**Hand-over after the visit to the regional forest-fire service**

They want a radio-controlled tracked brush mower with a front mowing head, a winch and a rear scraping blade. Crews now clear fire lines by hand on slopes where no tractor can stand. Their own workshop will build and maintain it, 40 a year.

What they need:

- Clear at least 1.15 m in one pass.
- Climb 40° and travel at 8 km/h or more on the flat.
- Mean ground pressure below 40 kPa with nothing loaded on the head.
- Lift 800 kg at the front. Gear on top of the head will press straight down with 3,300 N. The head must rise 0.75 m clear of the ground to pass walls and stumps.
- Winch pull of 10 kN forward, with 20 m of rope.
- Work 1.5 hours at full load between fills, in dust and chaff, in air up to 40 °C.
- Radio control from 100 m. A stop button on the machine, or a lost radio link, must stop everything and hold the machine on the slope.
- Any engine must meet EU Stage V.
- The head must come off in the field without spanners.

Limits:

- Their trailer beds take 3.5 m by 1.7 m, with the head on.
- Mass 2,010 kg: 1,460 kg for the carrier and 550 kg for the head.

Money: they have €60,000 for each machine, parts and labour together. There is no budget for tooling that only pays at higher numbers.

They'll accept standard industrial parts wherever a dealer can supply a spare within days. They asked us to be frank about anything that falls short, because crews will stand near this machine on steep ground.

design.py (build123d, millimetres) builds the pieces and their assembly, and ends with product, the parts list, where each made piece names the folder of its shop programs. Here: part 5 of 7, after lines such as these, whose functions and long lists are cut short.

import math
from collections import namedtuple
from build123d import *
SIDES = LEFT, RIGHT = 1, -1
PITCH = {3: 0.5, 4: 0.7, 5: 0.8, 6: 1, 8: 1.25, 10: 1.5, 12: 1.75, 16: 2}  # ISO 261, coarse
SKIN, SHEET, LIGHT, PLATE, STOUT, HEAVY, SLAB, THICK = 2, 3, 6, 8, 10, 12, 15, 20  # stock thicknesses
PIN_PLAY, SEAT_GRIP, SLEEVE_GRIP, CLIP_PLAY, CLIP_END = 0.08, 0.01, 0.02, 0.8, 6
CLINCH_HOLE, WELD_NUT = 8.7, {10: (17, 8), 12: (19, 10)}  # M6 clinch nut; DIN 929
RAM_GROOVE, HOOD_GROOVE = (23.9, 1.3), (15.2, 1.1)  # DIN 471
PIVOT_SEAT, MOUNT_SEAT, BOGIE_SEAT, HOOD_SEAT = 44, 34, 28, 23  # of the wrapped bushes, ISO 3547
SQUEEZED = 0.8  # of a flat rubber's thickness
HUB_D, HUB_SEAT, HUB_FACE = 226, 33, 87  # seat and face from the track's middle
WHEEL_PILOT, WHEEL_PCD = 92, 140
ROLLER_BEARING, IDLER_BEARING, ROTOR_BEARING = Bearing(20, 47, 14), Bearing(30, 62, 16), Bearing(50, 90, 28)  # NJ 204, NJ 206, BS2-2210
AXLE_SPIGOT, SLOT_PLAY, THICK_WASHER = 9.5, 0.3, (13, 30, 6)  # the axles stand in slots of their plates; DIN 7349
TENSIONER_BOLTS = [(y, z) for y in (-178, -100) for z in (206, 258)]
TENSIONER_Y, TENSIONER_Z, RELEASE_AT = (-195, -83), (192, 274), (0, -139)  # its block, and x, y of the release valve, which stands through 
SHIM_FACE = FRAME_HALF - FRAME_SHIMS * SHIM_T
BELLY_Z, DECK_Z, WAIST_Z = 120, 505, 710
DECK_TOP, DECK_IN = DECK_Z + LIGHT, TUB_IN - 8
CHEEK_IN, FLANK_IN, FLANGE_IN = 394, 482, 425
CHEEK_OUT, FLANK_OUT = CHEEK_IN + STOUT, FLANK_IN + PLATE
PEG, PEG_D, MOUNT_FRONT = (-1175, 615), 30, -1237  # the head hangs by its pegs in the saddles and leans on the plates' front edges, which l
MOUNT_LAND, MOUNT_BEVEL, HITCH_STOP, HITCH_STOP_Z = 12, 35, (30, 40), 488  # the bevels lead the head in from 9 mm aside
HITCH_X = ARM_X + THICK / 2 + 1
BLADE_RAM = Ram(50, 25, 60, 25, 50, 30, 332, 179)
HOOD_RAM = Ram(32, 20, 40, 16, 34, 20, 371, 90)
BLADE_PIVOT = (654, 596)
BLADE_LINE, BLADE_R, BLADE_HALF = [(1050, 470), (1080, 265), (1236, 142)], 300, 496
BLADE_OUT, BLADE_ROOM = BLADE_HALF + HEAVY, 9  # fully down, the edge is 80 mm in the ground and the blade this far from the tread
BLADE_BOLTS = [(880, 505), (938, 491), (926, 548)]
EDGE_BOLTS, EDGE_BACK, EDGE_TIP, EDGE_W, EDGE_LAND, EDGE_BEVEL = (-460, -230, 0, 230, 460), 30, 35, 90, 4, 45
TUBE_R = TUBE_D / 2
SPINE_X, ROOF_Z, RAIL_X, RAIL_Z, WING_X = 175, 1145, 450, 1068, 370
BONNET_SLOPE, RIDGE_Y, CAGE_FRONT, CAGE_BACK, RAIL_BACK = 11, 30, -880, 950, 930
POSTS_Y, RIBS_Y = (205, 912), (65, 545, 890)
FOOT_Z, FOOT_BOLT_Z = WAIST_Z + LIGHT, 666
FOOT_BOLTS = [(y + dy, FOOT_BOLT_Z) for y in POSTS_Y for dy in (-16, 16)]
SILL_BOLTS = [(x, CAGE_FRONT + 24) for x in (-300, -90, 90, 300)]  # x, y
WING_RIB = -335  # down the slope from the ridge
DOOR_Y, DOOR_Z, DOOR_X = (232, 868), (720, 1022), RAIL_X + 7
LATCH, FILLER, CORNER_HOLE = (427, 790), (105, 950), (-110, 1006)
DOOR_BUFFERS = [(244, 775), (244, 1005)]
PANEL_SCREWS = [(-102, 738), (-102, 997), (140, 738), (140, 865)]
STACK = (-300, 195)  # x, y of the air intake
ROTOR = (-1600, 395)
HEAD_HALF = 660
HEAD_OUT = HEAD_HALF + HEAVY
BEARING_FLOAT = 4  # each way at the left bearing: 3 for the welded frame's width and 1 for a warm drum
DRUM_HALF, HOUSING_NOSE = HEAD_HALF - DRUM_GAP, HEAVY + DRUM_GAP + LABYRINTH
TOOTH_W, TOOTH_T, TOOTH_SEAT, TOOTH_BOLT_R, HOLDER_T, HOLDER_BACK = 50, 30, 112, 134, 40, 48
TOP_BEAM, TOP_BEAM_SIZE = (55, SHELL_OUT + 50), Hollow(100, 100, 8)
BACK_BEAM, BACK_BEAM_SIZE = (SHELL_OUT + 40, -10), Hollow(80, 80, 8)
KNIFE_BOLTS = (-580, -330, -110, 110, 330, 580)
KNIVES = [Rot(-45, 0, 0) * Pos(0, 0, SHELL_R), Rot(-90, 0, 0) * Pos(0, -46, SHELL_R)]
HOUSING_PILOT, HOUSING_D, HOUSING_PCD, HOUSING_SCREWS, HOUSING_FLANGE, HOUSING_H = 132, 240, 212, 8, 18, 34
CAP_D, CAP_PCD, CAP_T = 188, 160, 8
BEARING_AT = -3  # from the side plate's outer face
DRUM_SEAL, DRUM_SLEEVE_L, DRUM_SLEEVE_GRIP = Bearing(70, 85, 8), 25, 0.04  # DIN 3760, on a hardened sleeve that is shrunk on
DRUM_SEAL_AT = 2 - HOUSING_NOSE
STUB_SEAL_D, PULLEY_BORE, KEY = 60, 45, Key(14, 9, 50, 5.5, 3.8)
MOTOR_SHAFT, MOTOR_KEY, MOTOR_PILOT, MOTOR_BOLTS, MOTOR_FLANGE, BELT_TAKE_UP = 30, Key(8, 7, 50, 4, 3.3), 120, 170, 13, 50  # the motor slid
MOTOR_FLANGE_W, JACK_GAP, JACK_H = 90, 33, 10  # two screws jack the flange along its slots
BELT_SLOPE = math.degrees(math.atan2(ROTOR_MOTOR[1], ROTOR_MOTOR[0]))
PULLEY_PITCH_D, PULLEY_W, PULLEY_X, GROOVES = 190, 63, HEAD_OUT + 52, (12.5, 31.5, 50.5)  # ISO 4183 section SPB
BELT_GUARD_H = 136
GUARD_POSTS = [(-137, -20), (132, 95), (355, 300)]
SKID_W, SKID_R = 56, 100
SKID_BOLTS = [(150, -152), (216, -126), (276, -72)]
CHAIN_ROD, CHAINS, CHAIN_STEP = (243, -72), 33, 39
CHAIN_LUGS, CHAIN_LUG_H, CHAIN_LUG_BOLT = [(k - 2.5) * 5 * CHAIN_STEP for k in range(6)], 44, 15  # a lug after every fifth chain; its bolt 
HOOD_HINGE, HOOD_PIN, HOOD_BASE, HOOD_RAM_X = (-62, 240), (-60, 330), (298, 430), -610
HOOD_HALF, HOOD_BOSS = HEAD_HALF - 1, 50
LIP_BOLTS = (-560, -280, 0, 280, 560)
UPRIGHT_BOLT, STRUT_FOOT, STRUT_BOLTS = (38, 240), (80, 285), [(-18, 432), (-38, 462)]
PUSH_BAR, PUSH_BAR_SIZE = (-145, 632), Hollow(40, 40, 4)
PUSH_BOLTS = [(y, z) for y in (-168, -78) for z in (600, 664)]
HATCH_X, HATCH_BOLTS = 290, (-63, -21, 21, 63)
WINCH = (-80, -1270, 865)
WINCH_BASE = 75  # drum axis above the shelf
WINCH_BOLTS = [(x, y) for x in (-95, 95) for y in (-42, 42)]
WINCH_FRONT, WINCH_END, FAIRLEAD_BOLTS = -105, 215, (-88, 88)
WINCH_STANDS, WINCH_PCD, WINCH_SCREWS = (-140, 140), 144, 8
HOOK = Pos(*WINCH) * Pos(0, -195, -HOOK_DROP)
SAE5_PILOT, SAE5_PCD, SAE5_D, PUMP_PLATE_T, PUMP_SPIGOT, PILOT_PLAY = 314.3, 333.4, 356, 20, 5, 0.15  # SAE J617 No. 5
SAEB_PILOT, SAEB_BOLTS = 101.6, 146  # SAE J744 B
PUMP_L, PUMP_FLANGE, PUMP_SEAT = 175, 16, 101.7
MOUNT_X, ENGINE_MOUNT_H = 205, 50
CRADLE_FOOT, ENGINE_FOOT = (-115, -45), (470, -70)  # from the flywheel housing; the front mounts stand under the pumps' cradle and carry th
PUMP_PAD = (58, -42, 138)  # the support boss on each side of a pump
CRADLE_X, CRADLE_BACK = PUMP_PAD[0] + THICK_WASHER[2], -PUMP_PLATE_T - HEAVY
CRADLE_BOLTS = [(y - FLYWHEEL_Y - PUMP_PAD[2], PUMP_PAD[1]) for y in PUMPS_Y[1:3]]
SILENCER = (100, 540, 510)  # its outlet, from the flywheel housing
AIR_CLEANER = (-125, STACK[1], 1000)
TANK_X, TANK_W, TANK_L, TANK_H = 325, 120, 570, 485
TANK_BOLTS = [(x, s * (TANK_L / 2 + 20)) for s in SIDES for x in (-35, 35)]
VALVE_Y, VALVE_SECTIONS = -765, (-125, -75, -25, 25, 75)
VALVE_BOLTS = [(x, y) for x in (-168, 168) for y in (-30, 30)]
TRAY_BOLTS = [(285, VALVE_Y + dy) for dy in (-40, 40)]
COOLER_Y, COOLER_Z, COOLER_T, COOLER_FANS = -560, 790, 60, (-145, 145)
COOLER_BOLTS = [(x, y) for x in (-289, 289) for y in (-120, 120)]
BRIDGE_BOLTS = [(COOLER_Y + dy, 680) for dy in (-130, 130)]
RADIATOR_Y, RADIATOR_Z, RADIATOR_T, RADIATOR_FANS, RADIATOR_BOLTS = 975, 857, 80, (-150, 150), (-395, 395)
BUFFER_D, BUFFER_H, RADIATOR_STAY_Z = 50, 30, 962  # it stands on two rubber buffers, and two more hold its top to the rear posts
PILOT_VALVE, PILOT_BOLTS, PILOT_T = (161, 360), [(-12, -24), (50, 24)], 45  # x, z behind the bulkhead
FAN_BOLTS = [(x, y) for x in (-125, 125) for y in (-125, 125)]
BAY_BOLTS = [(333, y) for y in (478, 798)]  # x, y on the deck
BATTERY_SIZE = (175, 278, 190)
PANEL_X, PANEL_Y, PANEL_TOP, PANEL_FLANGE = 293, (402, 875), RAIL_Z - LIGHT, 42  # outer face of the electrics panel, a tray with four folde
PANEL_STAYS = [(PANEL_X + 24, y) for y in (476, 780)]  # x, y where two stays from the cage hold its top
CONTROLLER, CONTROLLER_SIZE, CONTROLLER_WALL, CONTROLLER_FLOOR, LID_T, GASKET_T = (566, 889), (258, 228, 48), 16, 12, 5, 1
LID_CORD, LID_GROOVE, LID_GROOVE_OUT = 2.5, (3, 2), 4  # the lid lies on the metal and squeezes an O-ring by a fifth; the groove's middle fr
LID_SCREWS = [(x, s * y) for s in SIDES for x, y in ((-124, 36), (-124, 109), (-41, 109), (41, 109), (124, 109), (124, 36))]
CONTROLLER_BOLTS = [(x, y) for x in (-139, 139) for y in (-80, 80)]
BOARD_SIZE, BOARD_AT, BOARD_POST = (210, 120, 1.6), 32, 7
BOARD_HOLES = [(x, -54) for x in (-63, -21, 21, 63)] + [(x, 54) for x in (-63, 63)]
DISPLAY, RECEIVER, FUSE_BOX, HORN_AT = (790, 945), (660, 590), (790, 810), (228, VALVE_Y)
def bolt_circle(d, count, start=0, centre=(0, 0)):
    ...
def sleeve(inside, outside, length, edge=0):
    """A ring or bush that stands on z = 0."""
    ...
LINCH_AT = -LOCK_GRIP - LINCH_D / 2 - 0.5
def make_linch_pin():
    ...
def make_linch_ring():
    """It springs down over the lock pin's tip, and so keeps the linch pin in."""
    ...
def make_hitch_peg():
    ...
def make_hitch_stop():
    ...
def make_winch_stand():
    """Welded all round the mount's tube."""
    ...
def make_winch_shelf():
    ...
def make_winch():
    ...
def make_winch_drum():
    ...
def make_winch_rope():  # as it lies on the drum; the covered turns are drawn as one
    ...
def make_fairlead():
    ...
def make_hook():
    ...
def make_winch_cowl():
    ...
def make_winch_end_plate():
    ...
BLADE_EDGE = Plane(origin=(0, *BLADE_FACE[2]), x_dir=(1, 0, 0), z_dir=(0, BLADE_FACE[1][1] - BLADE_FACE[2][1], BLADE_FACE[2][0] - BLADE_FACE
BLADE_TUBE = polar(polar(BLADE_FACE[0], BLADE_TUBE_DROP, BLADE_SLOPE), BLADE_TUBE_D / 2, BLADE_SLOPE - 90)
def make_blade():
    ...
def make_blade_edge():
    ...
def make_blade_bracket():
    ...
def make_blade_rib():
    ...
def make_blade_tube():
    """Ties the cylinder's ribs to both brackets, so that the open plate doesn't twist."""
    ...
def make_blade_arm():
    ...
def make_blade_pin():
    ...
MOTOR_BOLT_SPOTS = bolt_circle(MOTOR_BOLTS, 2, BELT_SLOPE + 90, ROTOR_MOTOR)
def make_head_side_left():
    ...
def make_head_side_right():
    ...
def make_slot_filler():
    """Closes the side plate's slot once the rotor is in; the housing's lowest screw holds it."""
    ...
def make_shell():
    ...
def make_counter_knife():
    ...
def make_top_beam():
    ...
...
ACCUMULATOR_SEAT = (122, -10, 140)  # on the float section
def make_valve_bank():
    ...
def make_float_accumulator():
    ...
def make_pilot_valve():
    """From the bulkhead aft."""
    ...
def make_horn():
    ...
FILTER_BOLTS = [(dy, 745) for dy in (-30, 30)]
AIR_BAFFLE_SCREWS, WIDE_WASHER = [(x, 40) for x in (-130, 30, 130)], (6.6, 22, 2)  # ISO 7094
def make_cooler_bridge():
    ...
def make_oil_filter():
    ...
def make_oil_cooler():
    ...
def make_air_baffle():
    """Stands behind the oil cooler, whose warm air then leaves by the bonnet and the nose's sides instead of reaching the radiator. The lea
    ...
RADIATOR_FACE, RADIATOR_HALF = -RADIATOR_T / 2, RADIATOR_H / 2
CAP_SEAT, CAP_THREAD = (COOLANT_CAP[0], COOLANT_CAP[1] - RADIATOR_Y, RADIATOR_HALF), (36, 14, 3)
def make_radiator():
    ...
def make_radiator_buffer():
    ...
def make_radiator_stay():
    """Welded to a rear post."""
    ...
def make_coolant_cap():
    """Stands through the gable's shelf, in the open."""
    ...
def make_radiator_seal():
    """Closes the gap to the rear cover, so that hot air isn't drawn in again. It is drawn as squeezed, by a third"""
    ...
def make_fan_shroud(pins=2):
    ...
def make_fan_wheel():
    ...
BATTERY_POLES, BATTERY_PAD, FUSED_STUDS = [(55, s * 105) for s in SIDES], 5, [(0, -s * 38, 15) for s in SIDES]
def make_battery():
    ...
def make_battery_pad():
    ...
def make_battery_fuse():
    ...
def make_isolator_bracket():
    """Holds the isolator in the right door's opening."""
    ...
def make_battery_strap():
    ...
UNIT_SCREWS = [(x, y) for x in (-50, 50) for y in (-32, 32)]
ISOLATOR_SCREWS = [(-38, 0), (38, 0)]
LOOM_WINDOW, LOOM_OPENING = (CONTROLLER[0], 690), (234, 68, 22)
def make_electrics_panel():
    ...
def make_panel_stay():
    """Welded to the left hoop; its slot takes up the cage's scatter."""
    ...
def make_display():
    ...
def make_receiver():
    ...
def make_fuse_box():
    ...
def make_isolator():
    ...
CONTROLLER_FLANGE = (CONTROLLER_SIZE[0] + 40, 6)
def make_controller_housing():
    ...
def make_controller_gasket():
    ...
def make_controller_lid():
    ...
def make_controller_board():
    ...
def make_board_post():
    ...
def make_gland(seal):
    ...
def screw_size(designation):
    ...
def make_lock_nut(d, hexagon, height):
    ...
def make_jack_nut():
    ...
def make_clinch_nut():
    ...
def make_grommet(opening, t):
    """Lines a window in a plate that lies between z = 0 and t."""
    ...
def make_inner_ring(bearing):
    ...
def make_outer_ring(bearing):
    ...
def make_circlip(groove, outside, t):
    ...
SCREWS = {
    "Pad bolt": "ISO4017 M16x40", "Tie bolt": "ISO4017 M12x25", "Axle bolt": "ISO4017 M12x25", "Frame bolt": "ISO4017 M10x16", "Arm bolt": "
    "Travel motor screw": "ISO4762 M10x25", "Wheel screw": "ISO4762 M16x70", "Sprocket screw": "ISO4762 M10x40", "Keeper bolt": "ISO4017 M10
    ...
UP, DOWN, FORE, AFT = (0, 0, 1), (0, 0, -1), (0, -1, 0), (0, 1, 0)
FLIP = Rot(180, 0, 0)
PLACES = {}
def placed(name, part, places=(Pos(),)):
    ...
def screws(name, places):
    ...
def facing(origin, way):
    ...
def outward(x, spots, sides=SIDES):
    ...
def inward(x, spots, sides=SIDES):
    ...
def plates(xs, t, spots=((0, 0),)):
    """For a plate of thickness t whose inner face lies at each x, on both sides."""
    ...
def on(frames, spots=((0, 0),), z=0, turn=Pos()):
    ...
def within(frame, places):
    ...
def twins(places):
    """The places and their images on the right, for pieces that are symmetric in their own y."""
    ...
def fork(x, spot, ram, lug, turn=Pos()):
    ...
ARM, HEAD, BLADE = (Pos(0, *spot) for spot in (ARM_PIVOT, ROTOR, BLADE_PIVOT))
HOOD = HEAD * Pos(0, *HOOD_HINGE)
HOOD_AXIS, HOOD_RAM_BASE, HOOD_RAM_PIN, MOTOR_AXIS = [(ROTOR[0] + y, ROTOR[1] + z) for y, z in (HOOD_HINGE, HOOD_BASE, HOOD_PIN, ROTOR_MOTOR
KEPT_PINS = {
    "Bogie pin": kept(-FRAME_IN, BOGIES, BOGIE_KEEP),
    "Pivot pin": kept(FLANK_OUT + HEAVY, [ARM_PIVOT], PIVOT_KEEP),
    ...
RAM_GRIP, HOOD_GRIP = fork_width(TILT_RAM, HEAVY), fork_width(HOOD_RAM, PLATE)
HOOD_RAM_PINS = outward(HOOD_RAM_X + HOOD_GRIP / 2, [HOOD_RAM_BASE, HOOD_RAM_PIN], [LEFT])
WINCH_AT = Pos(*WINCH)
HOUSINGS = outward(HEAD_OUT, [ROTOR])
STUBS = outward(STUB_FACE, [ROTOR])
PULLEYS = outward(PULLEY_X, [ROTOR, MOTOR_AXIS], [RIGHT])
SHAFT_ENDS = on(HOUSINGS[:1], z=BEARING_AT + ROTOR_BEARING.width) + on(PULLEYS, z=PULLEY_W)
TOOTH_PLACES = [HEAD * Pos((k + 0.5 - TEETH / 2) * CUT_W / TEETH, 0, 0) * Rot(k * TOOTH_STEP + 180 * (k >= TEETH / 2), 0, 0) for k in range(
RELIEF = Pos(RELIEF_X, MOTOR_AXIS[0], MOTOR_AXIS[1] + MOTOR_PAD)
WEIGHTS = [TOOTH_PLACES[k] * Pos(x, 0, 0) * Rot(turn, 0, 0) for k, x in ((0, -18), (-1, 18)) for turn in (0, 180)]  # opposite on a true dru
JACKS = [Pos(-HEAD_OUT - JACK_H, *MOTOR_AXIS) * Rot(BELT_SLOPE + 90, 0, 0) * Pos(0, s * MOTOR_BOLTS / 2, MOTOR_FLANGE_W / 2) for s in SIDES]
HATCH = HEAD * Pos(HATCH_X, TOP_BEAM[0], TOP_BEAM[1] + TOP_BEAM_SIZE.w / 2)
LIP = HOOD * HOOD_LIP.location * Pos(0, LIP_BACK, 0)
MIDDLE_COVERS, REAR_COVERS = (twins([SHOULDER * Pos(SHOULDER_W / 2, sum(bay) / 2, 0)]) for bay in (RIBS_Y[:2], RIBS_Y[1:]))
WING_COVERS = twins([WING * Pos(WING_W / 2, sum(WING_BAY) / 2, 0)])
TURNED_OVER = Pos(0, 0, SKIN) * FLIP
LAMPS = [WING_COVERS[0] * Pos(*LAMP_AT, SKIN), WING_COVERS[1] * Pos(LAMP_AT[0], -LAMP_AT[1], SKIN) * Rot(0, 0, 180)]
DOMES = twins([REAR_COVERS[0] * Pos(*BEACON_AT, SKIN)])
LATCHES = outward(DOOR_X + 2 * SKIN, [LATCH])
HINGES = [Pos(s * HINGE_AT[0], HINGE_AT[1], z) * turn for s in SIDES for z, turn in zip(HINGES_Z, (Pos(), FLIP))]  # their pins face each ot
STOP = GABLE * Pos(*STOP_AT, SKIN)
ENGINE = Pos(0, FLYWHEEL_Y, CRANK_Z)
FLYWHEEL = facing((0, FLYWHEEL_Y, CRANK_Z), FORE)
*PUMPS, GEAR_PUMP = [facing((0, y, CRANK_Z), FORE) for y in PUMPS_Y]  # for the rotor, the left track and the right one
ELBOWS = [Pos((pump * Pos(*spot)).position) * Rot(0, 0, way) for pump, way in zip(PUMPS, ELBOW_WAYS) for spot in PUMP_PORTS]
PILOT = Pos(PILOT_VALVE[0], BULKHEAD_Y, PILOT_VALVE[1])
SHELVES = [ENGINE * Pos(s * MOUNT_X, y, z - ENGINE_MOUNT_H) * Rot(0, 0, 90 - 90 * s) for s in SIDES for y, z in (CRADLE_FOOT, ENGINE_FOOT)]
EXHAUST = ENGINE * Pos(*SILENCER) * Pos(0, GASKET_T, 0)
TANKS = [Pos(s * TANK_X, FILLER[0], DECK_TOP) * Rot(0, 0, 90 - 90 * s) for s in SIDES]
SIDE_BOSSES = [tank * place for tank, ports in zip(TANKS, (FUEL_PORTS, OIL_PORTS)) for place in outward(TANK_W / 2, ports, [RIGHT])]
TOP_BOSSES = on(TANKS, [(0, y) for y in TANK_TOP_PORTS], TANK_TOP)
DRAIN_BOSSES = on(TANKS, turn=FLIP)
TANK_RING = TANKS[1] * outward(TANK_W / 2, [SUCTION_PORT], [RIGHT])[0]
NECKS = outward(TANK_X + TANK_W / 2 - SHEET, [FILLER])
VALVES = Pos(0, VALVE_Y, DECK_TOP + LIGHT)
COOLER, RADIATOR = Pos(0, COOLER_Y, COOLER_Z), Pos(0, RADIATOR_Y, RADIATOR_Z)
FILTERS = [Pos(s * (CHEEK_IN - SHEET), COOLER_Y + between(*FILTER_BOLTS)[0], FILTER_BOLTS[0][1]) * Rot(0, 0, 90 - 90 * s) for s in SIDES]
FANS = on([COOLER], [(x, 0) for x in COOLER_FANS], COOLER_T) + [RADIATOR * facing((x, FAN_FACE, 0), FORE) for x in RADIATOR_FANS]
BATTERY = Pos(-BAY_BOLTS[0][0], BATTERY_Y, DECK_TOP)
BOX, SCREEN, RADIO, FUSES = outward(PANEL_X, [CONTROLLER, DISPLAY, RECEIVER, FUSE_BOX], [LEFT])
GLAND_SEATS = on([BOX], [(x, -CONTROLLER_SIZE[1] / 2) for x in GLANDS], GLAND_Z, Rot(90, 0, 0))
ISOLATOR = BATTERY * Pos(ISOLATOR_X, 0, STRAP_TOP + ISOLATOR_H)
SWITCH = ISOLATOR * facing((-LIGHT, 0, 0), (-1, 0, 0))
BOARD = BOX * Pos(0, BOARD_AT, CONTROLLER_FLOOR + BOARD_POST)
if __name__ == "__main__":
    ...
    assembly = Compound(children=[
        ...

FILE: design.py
        *placed("Linch pin", make_linch_pin(), on(PLACES["Lock pin"], z=LINCH_AT)),  # Linch pin
        *placed("Linch ring", make_linch_ring(), PLACES["Linch pin"]),  # Linch ring
        *placed("Winch stand", make_winch_stand(), on([WINCH_AT], [(x, 0) for x in WINCH_STANDS])),  # Winch stand
        *placed("Winch shelf", make_winch_shelf(), [WINCH_AT]),  # Winch shelf
        *placed("Winch", make_winch(), [WINCH_AT]),  # Winch
        *placed("Winch drum", make_winch_drum(), [facing(WINCH, (1, 0, 0))]),  # Winch drum
        *placed("Winch rope", make_winch_rope(), [facing(WINCH, (1, 0, 0))]),  # Winch rope
        *screws("Winch bolt", on([WINCH_AT], WINCH_BOLTS, -WINCH_BASE - STOUT, FLIP)),  # Winch bolt
        *placed("Fairlead", make_fairlead(), [WINCH_AT * Pos(0, WINCH_FRONT, 0)]),  # Fairlead
        *screws("Fairlead bolt", [WINCH_AT * facing((x, WINCH_FRONT - 5, 0), FORE) for x in FAIRLEAD_BOLTS]),  # Fairlead bolt
        *placed("Hook", make_hook(), [HOOK]),  # Hook
        *placed("Winch cowl", make_winch_cowl(), [WINCH_AT]),  # Winch cowl
        *placed("Winch end plate", make_winch_end_plate(), [WINCH_AT]),  # Winch end plate
        *screws("Cowl screw", within(WINCH_AT, outward(WINCH_END + SHEET, bolt_circle(WINCH_PCD, WINCH_SCREWS), [LEFT]))),  # Cowl screw
        *placed("Blade", make_blade(), [BLADE]),  # Blade
        *placed("Blade edge", make_blade_edge(), [BLADE * BLADE_EDGE.location * Pos(0, 0, HEAVY)]),  # Blade edge
        *screws("Edge bolt", on(PLACES["Blade edge"], [(x, -EDGE_BACK) for x in EDGE_BOLTS], HEAVY)),  # Edge bolt
        *placed("Blade bracket", make_blade_bracket(), plates([BLADE_HALF], HEAVY, [BLADE_PIVOT])),  # Blade bracket
        *placed("Blade rib", make_blade_rib(), fork(0, BLADE_PIVOT, BLADE_RAM, HEAVY)),  # Blade rib
        *placed("Blade tube", make_blade_tube(), [BLADE * facing((-BLADE_HALF, *BLADE_TUBE), (1, 0, 0))]),  # Blade tube
        *placed("Blade arm", make_blade_arm(), plates([BLADE_OUT], SLAB, [BLADE_PIVOT])),  # Blade arm
        *screws("Blade bolt", outward(BLADE_OUT + SLAB, BLADE_BOLTS)),  # Blade bolt
        *placed("Blade pin", make_blade_pin(), KEPT_PINS["Blade pin"]),  # Blade pin
        *placed("Shell", make_shell(), [HEAD]),  # Shell
        *placed("Head side left", make_head_side_left(), [Pos(HEAD_HALF, *ROTOR)]),  # Head side left
        *placed("Head side right", make_head_side_right(), [Pos(-HEAD_OUT, *ROTOR)]),  # Head side right
        *placed("Top beam", make_top_beam(), [HEAD * Pos(0, *TOP_BEAM)]),  # Top beam
        *placed("Back beam", make_back_beam(), [HEAD * Pos(0, *BACK_BEAM)]),  # Back beam
        *placed("Hitch plate", make_hitch_plate(), plates([HITCH_X], HEAVY, [ROTOR])),  # Hitch plate
        *placed("Hitch peg", make_hitch_peg(), outward(HITCH_X + HEAVY, [PEG])),  # Hitch peg
        *placed("Hitch stop", make_hitch_stop(), plates([HITCH_X - THICK], THICK, [(MOUNT_FRONT, HITCH_STOP_Z)])),  # Hitch stop
        *placed("Ram shelf", make_ram_shelf(), [HEAD * Pos(-HEAD_HALF, 0, RAM_SHELF_Z)]),  # Ram shelf
        *placed("Ram post", make_ram_post(), fork(HOOD_RAM_X, ROTOR, HOOD_RAM, PLATE)),  # Ram post
        *placed("Bearing bumper", make_bearing_bumper(), [Pos(HEAD_OUT, *ROTOR)]),  # Bearing bumper
        *placed("Accessory pad", make_accessory_pad(), [HATCH]),  # Accessory pad
        *screws("Accessory bolt", on([HATCH], [(x, 0) for x in HATCH_BOLTS], THICK)),  # Accessory bolt
        *placed("Counter knife", make_counter_knife(), within(HEAD, KNIVES)),  # Counter knife
        *screws("Knife bolt", on(within(HEAD, KNIVES), [(x, 0) for x in KNIFE_BOLTS], STOUT)),  # Knife bolt
        *placed("Skid plate", make_skid_plate(), plates([HEAD_OUT], PLATE, [ROTOR])),  # Skid plate
        *placed("Skid sole", make_skid_sole(), plates([HEAD_HALF], SKID_W, [ROTOR])),  # Skid sole
        *screws("Skid bolt", within(HEAD, outward(HEAD_OUT + PLATE, SKID_BOLTS))),  # Skid bolt
        *placed("Rotor tube", make_rotor_tube(), inward(DRUM_HALF, [ROTOR], [LEFT])),  # Rotor tube
        *placed("Idle stub", make_idle_stub(), STUBS[:1]),  # Idle stub
        *placed("Drive stub", make_drive_stub(), STUBS[1:]),  # Drive stub
        *placed("Tooth holder", make_tooth_holder(), TOOTH_PLACES),  # Tooth holder
        *placed("Depth limiter", make_depth_limiter(), TOOTH_PLACES),  # Depth limiter
        *placed("Balance weight", make_balance_weight(), WEIGHTS),  # Balance weight
        *placed("Tooth", make_tooth(), TOOTH_PLACES),  # Tooth
        *placed("Carbide tip", make_carbide_tip(), TOOTH_PLACES),  # Carbide tip
        *screws("Tooth screw", [place * facing((0, HOLDER_BACK, TOOTH_BOLT_R), AFT) for place in TOOTH_PLACES]),  # Tooth screw
        *placed("Bearing housing", make_bearing_housing(), HOUSINGS),  # Bearing housing
        *placed("Slot filler", make_slot_filler(), plates([HEAD_HALF], HEAVY, [ROTOR])),  # Slot filler
        *screws("Housing screw", on(HOUSINGS, bolt_circle(HOUSING_PCD, HOUSING_SCREWS), HOUSING_FLANGE)),  # Housing screw
        *placed("Rotor bearing inner", make_inner_ring(ROTOR_BEARING), on(HOUSINGS, z=BEARING_AT)),  # Rotor bearing inner
        *placed("Rotor bearing outer", make_outer_ring(ROTOR_BEARING), on(HOUSINGS, z=BEARING_AT)),  # Rotor bearing outer
        *placed("Locating ring", sleeve(80, ROTOR_BEARING.outside - 0.2, BEARING_FLOAT), on(HOUSINGS[1:], z=BEARING_AT - BEARING_FLOAT)),  # Locating ring
        *placed("Drum sleeve", sleeve(STUB_SEAL_D - DRUM_SLEEVE_GRIP, DRUM_SEAL.bore, DRUM_SLEEVE_L, 1), STUBS),  # Drum sleeve
        *placed("Drum seal", sleeve(*DRUM_SEAL), on(HOUSINGS, z=DRUM_SEAL_AT)),  # Drum seal
        *placed("Shaft seal", sleeve(STUB_SEAL_D, 80, 8), on(HOUSINGS[1:], z=HOUSING_H - 2)),  # Shaft seal
        *placed("Closed cap", make_closed_cap(), on(HOUSINGS[:1], z=HOUSING_H)),  # Closed cap
        *placed("Open cap", make_open_cap(), on(HOUSINGS[1:], z=HOUSING_H)),  # Open cap
        *screws("Cap bolt", on(HOUSINGS, bolt_circle(CAP_PCD, 4, 45), HOUSING_H + CAP_T)),  # Cap bolt
        *placed("Seal sleeve", make_seal_sleeve(), on(HOUSINGS[1:], z=BEARING_AT + ROTOR_BEARING.width)),  # Seal sleeve
        *placed("Rotor pulley", make_rotor_pulley(), PULLEYS[:1]),  # Rotor pulley
        *placed("Motor pulley", make_motor_pulley(), PULLEYS[1:]),  # Motor pulley
        *placed("Rotor key", make_key(KEY), on(PULLEYS[:1], [(PULLEY_BORE / 2, 0)], PULLEY_W / 2)),  # Rotor key
        *placed("Motor key", make_key(MOTOR_KEY), on(PULLEYS[1:], [(MOTOR_SHAFT / 2, 0)], PULLEY_W / 2)),  # Motor key
        *placed("End washer", make_end_washer(), SHAFT_ENDS),  # End washer
        *screws("Shaft end bolt", on(SHAFT_ENDS, z=LIGHT)),  # Shaft end bolt
        *placed("Belt", make_belt(), [PULLEYS[0] * Pos(0, 0, z) * Rot(0, 0, -BELT_SLOPE) for z in GROOVES]),  # Belt
        *placed("Rotor motor", make_rotor_motor(), [Pos(-HEAD_OUT, *MOTOR_AXIS)]),  # Rotor motor
        *placed("Rotor motor shaft", make_rotor_motor_shaft(), PULLEYS[1:]),  # Rotor motor shaft
        *placed("Motor washer", sleeve(*THICK_WASHER), within(HEAD, outward(HEAD_OUT + MOTOR_FLANGE, MOTOR_BOLT_SPOTS, [RIGHT]))),  # Motor washer
        *screws("Rotor motor bolt", on(PLACES["Motor washer"], z=THICK_WASHER[2])),  # Rotor motor bolt
        *placed("Jack lug", make_jack_lug(), on(JACKS, z=JACK_GAP)),  # Jack lug
        *screws("Jack screw", on(JACKS, z=screw_size(SCREWS["Jack screw"])[2])),  # Jack screw
        *placed("Jack nut", make_jack_nut(), on(JACKS, z=JACK_GAP + HEAVY)),  # Jack nut
        *placed("Relief block", make_relief_block(), [RELIEF]),  # Relief block
        *screws("Relief screw", on([RELIEF], RELIEF_BOLTS, 60)),  # Relief screw
        *placed("Guard front band", make_guard_front_band(), [Pos(-HEAD_OUT, *ROTOR)]),  # Guard front band
        *placed("Guard rear band", make_guard_rear_band(), [Pos(-HEAD_OUT, *ROTOR)]),  # Guard rear band
        *placed("Guard lid", make_guard_lid(), [Pos(-HEAD_OUT - BELT_GUARD_H, *ROTOR)]),  # Guard lid
        *placed("Guard post", make_guard_post(), within(HEAD, outward(HEAD_OUT, GUARD_POSTS, [RIGHT]))),  # Guard post
        *screws("Guard bolt", on(PLACES["Guard post"], z=BELT_GUARD_H + SHEET)),  # Guard bolt
        *placed("Chain rod", make_chain_rod(), within(HEAD, outward(0, [CHAIN_ROD], [LEFT]))),  # Chain rod
        *placed("Chain", make_chain(), [HEAD * Pos((k + 0.5 - CHAINS / 2) * CHAIN_STEP, *CHAIN_ROD) for k in range(CHAINS)]),  # Chain
        *placed("Chain spacer", make_chain_spacer(), [PLACES["Chain rod"][0] * Pos(0, -0.5, (k - 0.5 - CHAINS / 2) * CHAIN_STEP + 5) for k in range(CHAINS + 1)]),  # Chain spacer
        *screws("Chain rod bolt", within(HEAD, outward(HEAD_OUT, [CHAIN_ROD]))),  # Chain rod bolt
        *placed("Chain lug", make_chain_lug(), on(PLACES["Back beam"], [(x, 0) for x in CHAIN_LUGS], -BACK_BEAM_SIZE.h / 2)),  # Chain lug
        *screws("Chain lug bolt", on(PLACES["Chain lug"], [(0, CHAIN_LUG_BOLT)], -CHAIN_LUG_H, FLIP)),  # Chain lug bolt
        *placed("Hood plate", make_hood_plate(), [HOOD]),  # Hood plate
        *placed("Hood tube", make_hood_tube(), inward(HOOD_HALF - HOOD_BOSS, [HOOD_AXIS], [LEFT])),  # Hood tube
        *placed("Hood boss", make_hood_boss(), outward(HOOD_HALF, [HOOD_AXIS])),  # Hood boss
        *placed("Hood bush", sleeve(20, HOOD_SEAT, 25), outward(HOOD_HALF - 25, [HOOD_AXIS])),  # Hood bush
        *placed("Hood rib", make_hood_rib(), plates([HOOD_W / 2], PLATE, [HOOD_AXIS])),  # Hood rib
        *placed("Hood lever", make_hood_lever(), fork(HOOD_RAM_X, HOOD_AXIS, HOOD_RAM, PLATE)),  # Hood lever
        *placed("Hood lip", make_hood_lip(), [LIP]),  # Hood lip
        *screws("Lip screw", on([LIP], [(x, 0) for x in LIP_BOLTS], -LIGHT, FLIP)),  # Lip screw
        *placed("Hood pin", make_hood_pin(), KEPT_PINS["Hood pin"]),  # Hood pin
        *placed("Hood ram pin", make_hood_ram_pin(), HOOD_RAM_PINS),  # Hood ram pin
        *placed("Hood circlip", make_circlip(HOOD_GROOVE[0], 21, 1), on(HOOD_RAM_PINS, z=-HOOD_GRIP - CLIP_PLAY - 1.05)),  # Hood circlip
        *placed("Upright", make_upright(), plates([HEAD_OUT], HEAVY, [ROTOR])),  # Upright
        *screws("Upright bolt", within(HEAD, outward(HEAD_OUT + HEAVY, [UPRIGHT_BOLT]))),  # Upright bolt
        *placed("Strut", make_strut(), plates([HEAD_OUT + HEAVY], STOUT, [ROTOR])),  # Strut
        *placed("Strut spacer", make_strut_spacer(), within(HEAD, outward(HEAD_OUT, [STRUT_FOOT]))),  # Strut spacer
        *screws("Strut bolt", within(HEAD, outward(HEAD_OUT + HEAVY + STOUT, STRUT_BOLTS))),  # Strut bolt
        *screws("Strut foot bolt", on(PLACES["Strut spacer"], z=HEAVY + STOUT)),  # Strut foot bolt
        *placed("Push bar", make_push_bar(), [HEAD * Pos(0, *PUSH_BAR)]),  # Push bar
        *placed("Push bar flange", make_push_bar_flange(), plates([HEAD_OUT - STOUT], STOUT, [ROTOR])),  # Push bar flange
        *screws("Push bar bolt", within(HEAD, outward(HEAD_OUT + HEAVY, PUSH_BOLTS))),  # Push bar bolt
        *placed("Push bar nut", make_lock_nut(12, 10.8, 14.4), within(HEAD, inward(HEAD_OUT - STOUT, PUSH_BOLTS))),  # Push bar nut
        *placed("Sill", make_sill(), [Pos(0, CAGE_FRONT, WAIST_Z)]),  # Sill
        *placed("Spine", make_spine(), [Pos(s * SPINE_X, 0, 0) for s in SIDES]),  # Spine
        *placed("Hoop left", make_hoop_left()),  # Hoop left
        *placed("Hoop right", make_hoop_right()),  # Hoop right
        *placed("Roof rib", make_roof_rib(), [Pos(-SPINE_X, y, ROOF_Z) for y in RIBS_Y[::2]]),  # Roof rib
        *placed("Shoulder rib", make_shoulder_rib(), twins(on([SHOULDER], [(0, y) for y in RIBS_Y]))),  # Shoulder rib
        *placed("Wing rib", make_wing_rib(), twins([WING * Pos(0, WING_RIB, 0)])),  # Wing rib
        *placed("Post", make_post(), twins([Pos(RAIL_X, y, RAIL_Z) * Rot(0, 90, 0) for y in POSTS_Y])),  # Post
        *placed("Post foot", make_post_foot(), twins([Pos(0, y, 0) for y in POSTS_Y])),  # Post foot
        *placed("Top lug", make_top_lug(), twins([Pos(SPINE_X, y, ROOF_Z + TUBE_R) for y in (88, 900)])),  # Top lug
        *placed("Tube plug", make_tube_plug(), [Pos(s * x, y, z) for s in SIDES for x, y, z in ((SPINE_X, CAGE_BACK, ROOF_Z), HOOP_LINE[-1])]),  # Tube plug
        *screws("Cage bolt", outward(FLANK_OUT + LIGHT, FOOT_BOLTS) + on([Pos()], SILL_BOLTS, FOOT_Z)),  # Cage bolt
        *placed("Cage nut", make_panel_nut(12, *WELD_NUT[12]), on(PLACES["Cage bolt"], z=-LIGHT - PLATE)),  # Cage nut
        *placed("Tab", make_tab(), twins([place for tube, place, t in TABS])),  # Tab
        *placed("Tie bridge", make_tie_bridge(), [under_spine(*spot) for spot in TIE_BRIDGES.values()]),  # Tie bridge
        *screws("Cover screw", twins([place * Pos(0, 0, t) for tube, place, t in TABS])),  # Cover screw
        *placed("Roof cover", make_roof_cover(), [ROOF]),  # Roof cover
        *placed("Bonnet", make_bonnet()),  # Bonnet
        *placed("Nose panel", make_nose_panel(), [Pos(s * (SPINE_X + WING_X) / 2, CAGE_FRONT, 0) for s in SIDES]),  # Nose panel
        *placed("Gusset cover", make_gusset_cover(), [GUSSET, twins([GUSSET])[1] * TURNED_OVER]),  # Gusset cover
        *placed("Middle cover left", make_middle_cover_left(), MIDDLE_COVERS[:1]),  # Middle cover left
        *placed("Middle cover right", make_middle_cover_right(), MIDDLE_COVERS[1:]),  # Middle cover right
        *placed("Intake guard", make_intake_guard(), [Pos(*STACK, GUARD_TOP)]),  # Intake guard
        *placed("Rear shoulder cover", make_rear_shoulder_cover(), [REAR_COVERS[0], REAR_COVERS[1] * TURNED_OVER]),  # Rear shoulder cover
        *placed("Wing cover", make_wing_cover(), [WING_COVERS[0], WING_COVERS[1] * TURNED_OVER]),  # Wing cover
        *placed("Nose trim", make_nose_trim(), plates([WING_X], SHEET)),  # Nose trim
        *placed("Door frame", make_door_frame(), plates([RAIL_X], SHEET)),  # Door frame
        *placed("Front frame left", make_front_frame_left()),  # Front frame left
        *placed("Front frame right", make_front_frame_right()),  # Front frame right
        *placed("Vent panel left", make_vent_panel_left()),  # Vent panel left
        *placed("Vent panel right", make_vent_panel_right()),  # Vent panel right
        *screws("Panel screw", outward(RAIL_X + SHEET + SKIN, PANEL_SCREWS)),  # Panel screw
        *placed("Panel nut", make_clinch_nut(), inward(RAIL_X, PANEL_SCREWS)),  # Panel nut
        *placed("Rear cover", make_rear_cover()),  # Rear cover
        *placed("Gable", make_gable()),  # Gable
        *placed("Door", make_door(), plates([DOOR_X], SKIN)),  # Door
        *placed("Hinge pin half", make_hinge_pin_half(), HINGES),  # Hinge pin half
        *placed("Hinge socket half", make_hinge_socket_half(), HINGES),  # Hinge socket half
        *placed("Door buffer", Cone(4.2, 5, 4, align=(Align.CENTER, Align.CENTER, Align.MAX)), inward(RAIL_X + SHEET, DOOR_BUFFERS)),  # Door buffer
        *placed("Latch plate", make_latch_plate(), plates([DOOR_X + SKIN], SKIN, [LATCH])),  # Latch plate
        *placed("Latch body", make_latch_body(), LATCHES),  # Latch body
        *placed("Latch handle", make_latch_handle(), LATCHES),  # Latch handle
        *placed("Latch nut", make_panel_nut(22, 27, 5), on(LATCHES, z=-2 * SKIN)),  # Latch nut
        *placed("Latch cam", make_latch_cam(), [Pos(s * (RAIL_X - 2), *LATCH) for s in SIDES]),  # Latch cam
        *placed("Work lamp", make_work_lamp(), LAMPS),  # Work lamp
        *placed("Beacon", make_beacon(), DOMES[:1]),  # Beacon
        *placed("Aerial", make_aerial(), DOMES[1:]),  # Aerial
        *placed("Stud nut", make_panel_nut(16, 22, 6), on(LAMPS + DOMES, z=-SKIN)),  # Stud nut
        *placed("Stop button", make_stop_button(), [STOP]),  # Stop button
        *placed("Stop button nut", make_panel_nut(22, 27, 6), on([STOP], z=-SKIN)),  # Stop button nut
        *placed("Stop contacts", make_stop_contacts(), [STOP]),  # Stop contacts
        *placed("Engine", make_engine(), [ENGINE]),  # Engine
        *placed("Flywheel", make_flywheel(), [FLYWHEEL]),  # Flywheel
        *placed("Engine mount", make_engine_mount(), SHELVES),  # Engine mount
        *screws("Engine bolt", on(SHELVES, z=ENGINE_MOUNT_H + SLAB)),  # Engine bolt
        *placed("Coupling", make_coupling(), on([FLYWHEEL], z=-FLYWHEEL_DEPTH)),  # Coupling
        *screws("Coupling screw", on(PLACES["Coupling"], bolt_circle(COUPLING_PCD, 6), 10)),  # Coupling screw
        *placed("Pump plate", make_pump_plate(), [FLYWHEEL]),  # Pump plate
        *screws("Pump plate screw", on([FLYWHEEL], HOUSING_BOLTS[6:], PUMP_PLATE_T)),  # Pump plate screw
        *placed("Cradle back", make_cradle_back(), on([FLYWHEEL], z=PUMP_PLATE_T)),  # Cradle back

        *placed("Cradle rail", make_cradle_rail(), within(ENGINE, plates([CRADLE_X], SLAB))),  # Cradle rail
        *placed("Cradle foot", make_cradle_foot(), [ENGINE * Pos(0, 0, CRADLE_FOOT[1] + SLAB / 2) * Rot(0, 90 - 90 * s, 0) for s in SIDES]),  # Cradle foot
        *screws("Cradle screw", on(PLACES["Cradle back"], HOUSING_BOLTS[:6], HEAVY)),  # Cradle screw
        *placed("Cradle washer", sleeve(*THICK_WASHER), within(ENGINE, outward(PUMP_PAD[0], CRADLE_BOLTS) + outward(CRADLE_X + SLAB, CRADLE_BOLTS))),  # Cradle washer
        *screws("Cradle bolt", on(PLACES["Cradle washer"][4:], z=THICK_WASHER[2])),  # Cradle bolt
        *placed("Piston pump", make_piston_pump(), PUMPS),  # Piston pump
        *placed("Pump shaft", make_pump_shaft(), PUMPS),  # Pump shaft
        *screws("Pump screw", on([*PUMPS, GEAR_PUMP], bolt_circle(SAEB_BOLTS, 2), PUMP_FLANGE)),  # Pump screw
        *placed("Tool elbow", make_elbow(*TOOL_ELBOW), ELBOWS[:2]),  # Tool elbow
        *placed("Travel elbow", make_elbow(*TRAVEL_ELBOW), ELBOWS[2:]),  # Travel elbow
        *placed("Gear pump", make_gear_pump(), [GEAR_PUMP]),  # Gear pump
        *placed("Gear pump shaft", make_gear_pump_shaft(), [GEAR_PUMP]),  # Gear pump shaft
        *placed("Heat shield", make_heat_shield(), [ENGINE]),  # Heat shield
        *screws("Shield bolt", [ENGINE * facing(mouth + way * SHIELD_T, tuple(way)) for mouth, way in SHIELD_BOSSES]),  # Shield bolt
        *placed("Tailpipe wrap", make_tailpipe_wrap(), [EXHAUST]),  # Tailpipe wrap
        *placed("Tailpipe", make_tailpipe(), [EXHAUST]),  # Tailpipe
        *placed("Tailpipe flange", make_tailpipe_flange(), [EXHAUST]),  # Tailpipe flange
        *placed("Exhaust gasket", make_tailpipe_flange(GASKET_T), [ENGINE * Pos(*SILENCER)]),  # Exhaust gasket
        *screws("Tailpipe bolt", on([EXHAUST * facing((0, PLATE, 0), AFT)], bolt_circle(84, 2))),  # Tailpipe bolt
        *placed("Air cleaner", make_air_cleaner(), [Pos(*AIR_CLEANER)]),  # Air cleaner
        *screws("Cleaner bolt", on(PLACES["Air cleaner"], [(0, y) for y in CLEANER_BOLTS], LIGHT - CLEANER_FOOT)),  # Cleaner bolt
        *placed("Cleaner bracket", make_cleaner_bracket(), on(PLACES["Air cleaner"], z=-CLEANER_FOOT)),  # Cleaner bracket
        *placed("Cleaner nut", make_panel_nut(10, *WELD_NUT[10]), on(PLACES["Cleaner bolt"], z=-LIGHT - SHEET)),  # Cleaner nut
        *placed("Tank base", make_tank_base(), TANKS),  # Tank base
        *placed("Tank hoop", make_tank_hoop(), TANKS),  # Tank hoop
        *placed("Tank inner wall", make_tank_inner_wall(), on(TANKS[:1], [(-TANK_W / 2, 0)])),  # Tank inner wall
        *placed("Oil tank wall", make_oil_tank_wall(), on(TANKS[1:], [(-TANK_W / 2, 0)])),  # Oil tank wall
        *placed("Tank baffle", make_tank_baffle(), TANKS[1:]),  # Tank baffle
        *placed("Tank ring", make_tank_ring(), [TANK_RING]),  # Tank ring
        *placed("Tank gasket", make_tank_gasket(), on([TANK_RING], z=STOUT)),  # Tank gasket
        *placed("Tank cover", make_tank_cover(), on([TANK_RING], z=STOUT + SQUEEZED * GASKET_T)),  # Tank cover
        *screws("Tank cover bolt", on(PLACES["Tank cover"], TANK_COVER_BOLTS, LIGHT)),  # Tank cover bolt
        *placed("Suction elbow", make_suction_elbow(), on(PLACES["Tank cover"], z=LIGHT)),  # Suction elbow
        *placed("Suction strainer", make_suction_strainer(), on(PLACES["Suction elbow"], z=STRAINER_AT)),  # Suction strainer
        *placed("Tank outer wall", make_tank_outer_wall(), on(TANKS, [(TANK_W / 2 - SHEET, 0)])),  # Tank outer wall
        *placed("Tank boss", make_tank_boss(), SIDE_BOSSES + TOP_BOSSES + DRAIN_BOSSES),  # Tank boss
        *placed("Drain plug", make_drain_plug(), on(DRAIN_BOSSES, z=14)),  # Drain plug
        *placed("Filler neck", make_filler_neck(), NECKS),  # Filler neck
        *placed("Filler cap", make_filler_cap(), on(NECKS, z=54)),  # Filler cap
        *placed("Hose union", make_hose_union(), on(SIDE_BOSSES, z=14)),  # Hose union
        *placed("Level sender", make_level_sender(), on(TOP_BOSSES[::2], z=14)),  # Level sender
        *placed("Tank breather", make_tank_breather(), on(TOP_BOSSES[1::2], z=14)),  # Tank breather
        *placed("Pilot valve", make_pilot_valve(), [PILOT]),  # Pilot valve
        *screws("Pilot valve screw", [PILOT * facing((x, PILOT_T, z), AFT) for x, z in PILOT_BOLTS]),  # Pilot valve screw
        *placed("Valve tray", make_valve_tray(), [Pos(0, VALVE_Y, DECK_TOP)]),  # Valve tray
        *placed("Valve bank", make_valve_bank(), [VALVES]),  # Valve bank
        *screws("Valve screw", on([VALVES], VALVE_BOLTS, 10)),  # Valve screw
        *placed("Float accumulator", make_float_accumulator(), [VALVES * Pos(*ACCUMULATOR_SEAT)]),  # Float accumulator
        *placed("Horn", make_horn(), [Pos(*HORN_AT, DECK_TOP + LIGHT)]),  # Horn
        *screws("Deck bolt", on(TANKS, TANK_BOLTS, LIGHT) + twins(on([Pos()], TRAY_BOLTS, DECK_TOP + LIGHT)) + twins(on([Pos()], BAY_BOLTS, DECK_TOP + SHEET))),  # Deck bolt
        *placed("Deck nut", make_panel_nut(10, *WELD_NUT[10]), [Pos(bolt.position.X, bolt.position.Y, DECK_Z) for bolt in PLACES["Deck bolt"]]),  # Deck nut
        *placed("Cooler bridge", make_cooler_bridge(), [Pos(0, COOLER_Y, 0)]),  # Cooler bridge
        *screws("Bridge bolt", inward(CHEEK_IN - SHEET, BRIDGE_BOLTS)),  # Bridge bolt
        *placed("Oil cooler", make_oil_cooler(), [COOLER]),  # Oil cooler
        *placed("Air baffle", make_air_baffle(), [COOLER]),  # Air baffle
        *placed("Air baffle washer", sleeve(*WIDE_WASHER), [COOLER * facing((x, 150 + LIGHT, z), AFT) for x, z in AIR_BAFFLE_SCREWS]),  # Air baffle washer
        *screws("Air baffle screw", on(PLACES["Air baffle washer"], z=WIDE_WASHER[2])),  # Air baffle screw
        *placed("Oil filter", make_oil_filter(), FILTERS),  # Oil filter
        *screws("Cooler bolt", on([COOLER], COOLER_BOLTS, -SHEET, FLIP) + within(Pos(0, COOLER_Y, 0), outward(CHEEK_IN, FILTER_BOLTS))),  # Cooler bolt
        *placed("Radiator", make_radiator(), [RADIATOR]),  # Radiator
        *placed("Radiator stay", make_radiator_stay(), twins([Pos(RADIATOR_BOLTS[1], POSTS_Y[1], RADIATOR_STAY_Z)])),  # Radiator stay
        *placed("Radiator buffer", make_radiator_buffer(), [Pos(x, RADIATOR_Y, WAIST_Z) for x in RADIATOR_BOLTS] + [facing((x, POSTS_Y[1] + STOUT / 2, RADIATOR_STAY_Z), AFT) for x in RADIATOR_BOLTS]),  # Radiator buffer
        *screws("Radiator bolt", on(PLACES["Radiator buffer"], z=BUFFER_H + STOUT)),  # Radiator bolt
        *placed("Radiator nut", make_panel_nut(10, *WELD_NUT[10]), on(PLACES["Radiator buffer"][:2], z=-LIGHT)),  # Radiator nut
        *placed("Radiator seal", make_radiator_seal(), [RADIATOR * facing((0, -RADIATOR_FACE, 0), AFT)]),  # Radiator seal
        *placed("Coolant cap", make_coolant_cap(), [RADIATOR * Pos(*CAP_SEAT)]),  # Coolant cap
        *placed("Fan shroud", make_fan_shroud(), FANS[:2]),  # Fan shroud
        *placed("Fan wheel", make_fan_wheel(), FANS[:2]),  # Fan wheel
        *placed("Radiator fan shroud", make_fan_shroud(4), FANS[2:]),  # Radiator fan shroud
        *placed("Radiator fan wheel", make_fan_wheel(), FANS[2:]),  # Radiator fan wheel
        *screws("Fan screw", on(FANS, FAN_BOLTS, 4)),  # Fan screw
        *placed("Battery", make_battery(), [BATTERY]),  # Battery
        *placed("Battery fuse", make_battery_fuse(), on([BATTERY], BATTERY_POLES[1:], BATTERY_SIZE[2] + 8)),  # Battery fuse
        *placed("Battery fuse nut", make_lock_nut(8, 6.8, 9.2), on(PLACES["Battery fuse"], z=3)),  # Battery fuse nut
        *placed("Battery pad", make_battery_pad(), on([BATTERY], z=BATTERY_SIZE[2])),  # Battery pad
        *placed("Battery strap", make_battery_strap(), [BATTERY]),  # Battery strap
        *placed("Isolator bracket", make_isolator_bracket(), [ISOLATOR]),  # Isolator bracket
        *placed("Electrics panel", make_electrics_panel()),  # Electrics panel
        *placed("Panel stay", make_panel_stay(), [Pos(*spot, PANEL_TOP) for spot in PANEL_STAYS]),  # Panel stay
        *screws("Stay screw", on(PLACES["Panel stay"], z=LIGHT)),  # Stay screw
        *placed("Display", make_display(), [SCREEN]),  # Display
        *placed("Receiver", make_receiver(), [RADIO]),  # Receiver
        *placed("Fuse box", make_fuse_box(), [FUSES]),  # Fuse box
        *screws("Unit screw", on([SCREEN, RADIO, FUSES], UNIT_SCREWS, -SHEET, FLIP)),  # Unit screw
        *placed("Isolator", make_isolator(), [SWITCH]),  # Isolator
        *placed("Controller housing", make_controller_housing(), [BOX]),  # Controller housing
        *screws("Controller screw", on([BOX], CONTROLLER_BOLTS, CONTROLLER_FLANGE[1]) + on([SWITCH], ISOLATOR_SCREWS, 5)),  # Controller screw
        *placed("Controller nut", make_clinch_nut(), on([BOX], CONTROLLER_BOLTS, -SHEET, FLIP) + on(PLACES["Panel stay"], z=-SHEET, turn=FLIP)),  # Controller nut
        *placed("Loom grommet", make_grommet(LOOM_OPENING, SHEET), outward(PANEL_X - SHEET, [LOOM_WINDOW], [LEFT])),  # Loom grommet
        *placed("Board post", make_board_post(), on([BOARD], BOARD_HOLES, -BOARD_POST)),  # Board post
        *placed("Controller board", make_controller_board(), [BOARD]),  # Controller board
        *screws("Board screw", on([BOARD], BOARD_HOLES, BOARD_SIZE[2])),  # Board screw
        *placed("Supply gland", make_gland(8.5), GLAND_SEATS[:1]),  # Supply gland
        *placed("Cable gland", make_gland(9), GLAND_SEATS[1:3] + GLAND_SEATS[4:]),  # Cable gland
        *placed("Bus gland", make_gland(8), GLAND_SEATS[3:4]),  # Bus gland
        *placed("Controller gasket", make_controller_gasket(), on([BOX], z=CONTROLLER_SIZE[2] - LID_GROOVE[1] + LID_CORD / 2)),  # Controller gasket
        *placed("Controller lid", make_controller_lid(), on([BOX], z=CONTROLLER_SIZE[2])),  # Controller lid
        *screws("Lid screw", on(PLACES["Controller lid"], LID_SCREWS, LID_T)),  # Lid screw
    ])

    def made(material, finish, names):
        return {name: {"folder": name.lower().replace(" ", "_"), "material": material, "finish": finish} for name in names.split(", ")}

    def bought(what, material, **parts):
        """Each part of the unit: its finish, its grams and any threads."""
        return {name.replace("_", " "): {"bought": what, "material": material, "finish": finish, "grams": grams, **({"threads": sum(threads, [])} if threads else {})} for name, (finish, grams, *threads) in parts.items()}

    def threads(d, mouths, way, depth, male=False, pitch=None):
        return [{"male": male, "d": d, "pitch": pitch or PITCH[d], "from": Vector(mouth), "to": Vector(mouth) + Vector(way) * depth} for mouth in mouths]

    def stud(d, depth, pitch=None, way=DOWN):
        return threads(d, [(0, 0, 0)], way, depth, True, pitch)

    def nut(d, depth):
        return threads(d, [(0, 0, 0)], DOWN, depth, pitch=1.5)

    def at_height(spots, z):
        return [(*spot, z) for spot in spots]

    S355, S235, DC01, C45, CRMO, WEAR = "structural steel S355", "mild steel S235", "steel DC01", "steel C45", "alloy steel 42CrMo4", "wear steel 450 HB"
    BLACK, GREY, RED, LIME, EARTH, ZINC = "#25272a paint", "#45484c paint", "#c0262a paint", "#d9e840 paint", "#38342e paint", "zinc steel"
    WINCH_UNIT = "hydraulic winch 1000 kg with orbital motor, planetary gear, brake and 20 m of 6 mm rope"
    PIECES = {
        **made(S355, BLACK, "Belly, Tub side, Bulkhead, Floor rib, Engine shelf, Deck, Cheek, Pocket wall, Flank left, Flank right, Ear, Nose plate, Tail plate, Ram lug, Pivot boss, Hose bracket"),
        **made(S355, BLACK, "Track plate, Track guard left, Track guard right, Frame pad, Motor pad, Guide bar, Roller hanger, Anchor eye, Frame tie, Bogie plate, Bogie boss, Idler hub, Idler disc, Yoke plate, Yoke bridge, Hub cap"),
        **made(S355, BLACK, "Arm plate, Arm top strip, Arm bottom strip, Arm front strip, Arm beam, Tool manifold, Service manifold, Manifold post, Hose fin"),
        **made(S355, BLACK, "Mount plate left, Mount plate right, Mount boss, Mount tube, Winch stand, Winch shelf, Blade, Blade bracket, Blade rib, Blade tube, Blade arm, Pump plate, Cradle back, Cradle rail, Cradle foot, Valve tray"),
        **made(S355, BLACK, "Shell, Head side left, Head side right, Top beam, Back beam, Hitch plate, Hitch peg, Hitch stop, Jack lug, Ram shelf, Ram post, Bearing bumper, Accessory pad, Skid plate, Slot filler, Chain rod, Chain lug"),
        **made(S355, BLACK, "Hood plate, Hood tube, Hood boss, Hood rib, Hood lever, Upright, Strut, Strut spacer, Sill, Post foot, Top lug, Tab, Radiator stay, Panel stay"),
        **made(WEAR, GREY, "Skid sole"),
        **made(S355, EARTH, "Rotor tube, Idle stub, Drive stub, Tooth holder, Depth limiter, Balance weight"),
        **made(S355, RED, "Push bar, Push bar flange"),
        **made(S355, ZINC, "Keeper, End washer"),
        **made(DC01, ZINC, "Tensioner shim"),
        **made(S235, "steel", "Tank baffle"),
        **made(S235, BLACK, "Spine, Hoop left, Hoop right, Roof rib, Shoulder rib, Wing rib, Post, Loom rail, Tie bridge, Cross rail, Guard front band, Guard rear band, Guard lid, Guard post, Chain spacer"),
        **made(S235, BLACK, "Tank base, Tank hoop, Tank inner wall, Oil tank wall, Tank outer wall, Tank boss, Tank ring, Tank cover, Cleaner bracket, Cooler bridge, Battery strap, Isolator bracket, Electrics panel"),
        **made(DC01, RED, "Roof cover, Bonnet, Middle cover left, Middle cover right, Intake guard, Rear shoulder cover, Rear cover, Gable, Door, Winch cowl, Winch end plate"),
        **made(DC01, BLACK, "Nose panel, Vent panel left, Vent panel right"),
        **made(DC01, GREY, "Gusset cover, Wing cover"),
        **made(DC01, LIME, "Nose trim, Door frame, Front frame left, Front frame right, Latch plate"),
        **made(WEAR, BLACK, "Sprocket, Blade edge, Counter knife"),
        **made(WEAR, LIME, "Hood lip"),
        **made(C45, BLACK, "Roller, Sprocket hub, Bearing housing, Closed cap, Open cap"),
        **made(C45, "blackened steel", "Rotor pulley, Motor pulley, Seal sleeve"),
        **made(C45, ZINC, "Roller axle, Idler axle"),
        **made(CRMO, ZINC, "Bogie pin, Pivot pin, Base pin, Arm pin, Ram pin, Lock pin, Blade pin, Hood pin, Hood ram pin"),
        **made(CRMO, EARTH, "Tooth"),
        **made("stainless steel 304", "stainless steel", "Tailpipe, Tailpipe flange, Heat shield"),
        **made("aluminium 6061-T6", "aluminium", "Controller housing, Controller lid"),
        **made("rubber EPDM", "black rubber", "Battery pad"),
        **made("rubber NBR", "black rubber", "Tank gasket"),
        **made("PP", "black plastic", "Air baffle"),
        **made("FR4", "green plastic", "Controller board"),
        **{name: {"bought": designation} for name, designation in SCREWS.items()},
        "Push bar nut": {"bought": "ISO7040 M12"},
        "Battery fuse nut": {"bought": "ISO7040 M8"},
        "Jack nut": {"bought": "ISO4032 M10"},
        **{name: {"bought": "CLINCH M6"} for name in ("Panel nut", "Controller nut")},
        **bought("weld nut DIN 929 M12", "steel", Cage_nut=(BLACK, 14, threads(12, [(0, 0, 0)], DOWN, WELD_NUT[12][1]))),
        **bought("weld nut DIN 929 M10", "steel", **dict.fromkeys(("Deck_nut", "Radiator_nut", "Cleaner_nut"), (BLACK, 10, threads(10, [(0, 0, 0)], DOWN, WELD_NUT[10][1])))),
        **bought("rubber edge grommet strip for 10 mm plate", "rubber EPDM", Hose_grommet=("black rubber", 12)),
        **bought("rubber edge grommet strip for 20 mm plate", "rubber EPDM", Bulkhead_grommet=("black rubber", 24)),
        **bought("self-adhesive foam seal strip, 30 thick", "EPDM foam", Radiator_seal=("black rubber", 60)),
        **bought("weld-on earth stud M8, tinned", "steel", Earth_stud=(ZINC, 22)),
        **bought("rubber edge grommet strip for 3 mm sheet", "rubber EPDM", Loom_grommet=("black rubber", 22)),
        "Door buffer": {"bought": "FOOT 10x4"},
        **bought("rubber track belt 230 x 72 x 53 with steel cords and forged cores", "rubber", Track=("#343230 rubber", 76000)),
        **bought("two-speed radial-piston hydraulic wheel motor, 400 cc, 22 kW, with spring brake", "cast iron", Travel_motor=(BLACK, 34000), Travel_motor_shaft=("steel", 8000, threads(16, at_height(bolt_circle(WHEEL_PCD, 5), HUB_SEAT), DOWN, 17))),
        **bought("hydraulic track tensioning cylinder 50 x 60, 250 bar, with check valve and built-in 0.3 L recoil accumulator precharged to 120 bar", "steel", Tensioner_ram=("chrome", 1800, stud(16, THICK - 2, way=FORE)),
                 Tensioner=(BLACK, 9000, *[threads(10, [(s * SHIM_FACE, *p) for p in TENSIONER_BOLTS], (-s, 0, 0), 22) for s in SIDES], threads(14, [(*RELEASE_AT, TENSIONER_Z[1])], DOWN, 16, pitch=1.5))),
        **bought("screw-in needle valve M14 x 1.5 with long neck, 350 bar", "stainless steel", Release_valve=("stainless steel", 100, stud(14, 14, 1.5))),
        **bought("shim ring DIN 988 13 x 19 x 1", "steel", Tie_shim=(ZINC, 1.2)),
        **bought("cylindrical roller bearing NJ 204, 20 x 47 x 14", "bearing steel", Roller_bearing_inner=("steel", 35), Roller_bearing_outer=("steel", 78)),
        **bought("cylindrical roller bearing NJ 206, 30 x 62 x 16", "bearing steel", Idler_bearing_inner=("steel", 68), Idler_bearing_outer=("steel", 140)),
        **bought("hardened and ground seal sleeve 20 x 28 x 11", "bearing steel", Roller_spacer=("steel", 26)),
        **bought("hardened and ground seal sleeve 30 x 40 x 10", "bearing steel", Idler_spacer=("steel", 43)),
        **bought("multi-lip mud shaft seal 28 x 47 x 7, NBR", "rubber NBR", Roller_seal=("black rubber", 16)),
        **bought("multi-lip mud shaft seal 40 x 62 x 7, NBR", "rubber NBR", Idler_seal=("black rubber", 25)),
        **bought("thick washer DIN 7349 13 x 30 x 6", "steel", Axle_washer=(ZINC, 27), Motor_washer=(ZINC, 27), Cradle_washer=(ZINC, 27)),
        **bought("wide washer ISO 7094 6.6 x 22 x 2", "steel", Air_baffle_washer=(ZINC, 5)),
        **bought("coiled spring pin ISO 8750 6 x 50", "spring steel", Yoke_pin=("blackened steel", 7)),
        **bought("sealed and greased spherical roller bearing BS2-2210-2RS, 50 x 90 x 28", "bearing steel", Rotor_bearing_inner=("steel", 230), Rotor_bearing_outer=("steel", 470)),
        **bought("wrapped composite bush 40 x 44 x 30", "bronze", Pivot_bush=("bronze", 60)),
        **bought("wrapped composite bush 30 x 34 x 40", "bronze", Mount_bush=("bronze", 61)),
        **bought("wrapped composite bush 25 x 28 x 25", "bronze", Bogie_bush=("bronze", 24)),
        **bought("wrapped composite bush 20 x 23 x 25", "bronze", Hood_bush=("bronze", 19)),
        **bought("shaft seal 60 x 80 x 8, NBR", "rubber NBR", Shaft_seal=("black rubber", 32)),
        **bought("shaft seal 70 x 85 x 8 with dust lip, FKM", "rubber FKM", Drum_seal=("black rubber", 34)),
        **bought("hardened and ground seal sleeve 60 x 70 x 25", "bearing steel", Drum_sleeve=("steel", 195)),
        **bought("bearing locating ring 80 x 90 x 4", "steel", Locating_ring=("steel", 41)),
        **bought("shaft circlip DIN 471 25 x 1.2", "spring steel", Ram_circlip=("blackened steel", 2)),
        **bought("linch pin 6 x 36 with spring ring clip", "spring steel", Linch_pin=(ZINC, 19), Linch_ring=(ZINC, 4)),
        **bought("shaft circlip DIN 471 16 x 1", "spring steel", Hood_circlip=("blackened steel", 1)),
        **bought("parallel key DIN 6885 A 14 x 9 x 50", "steel", Rotor_key=("steel", 46)),
        **bought("parallel key DIN 6885 A 8 x 7 x 50", "steel", Motor_key=("steel", 21)),
        **bought("screw-pin shackle 16 mm, 3.25 t", "steel", Shackle=(ZINC, 480, threads(19, [(0, -14, 0)], FORE, 18, pitch=2.5)), Shackle_pin=(ZINC, 190, threads(19, [(0, 0, -44)], DOWN, 22, True, 2.5))),
        **bought("hydraulic cylinder 63/35 x 107 with hose-burst valve, 250 bar", "steel", Lift_cylinder_barrel=(BLACK, 7000), Lift_cylinder_rod=("chrome", 4000)),
        **bought("hydraulic cylinder 60/30 x 92 with load-holding valve, 250 bar", "steel", Tilt_cylinder_barrel=(BLACK, 4000), Tilt_cylinder_rod=("chrome", 2200)),
        **bought("hydraulic cylinder 50/25 x 179 with load-holding valve, 250 bar", "steel", Blade_cylinder_barrel=(BLACK, 3300), Blade_cylinder_rod=("chrome", 1800)),
        **bought("hydraulic cylinder 32/20 x 90 with load-holding valve, 250 bar", "steel", Hood_cylinder_barrel=(BLACK, 2300), Hood_cylinder_rod=("chrome", 1000)),
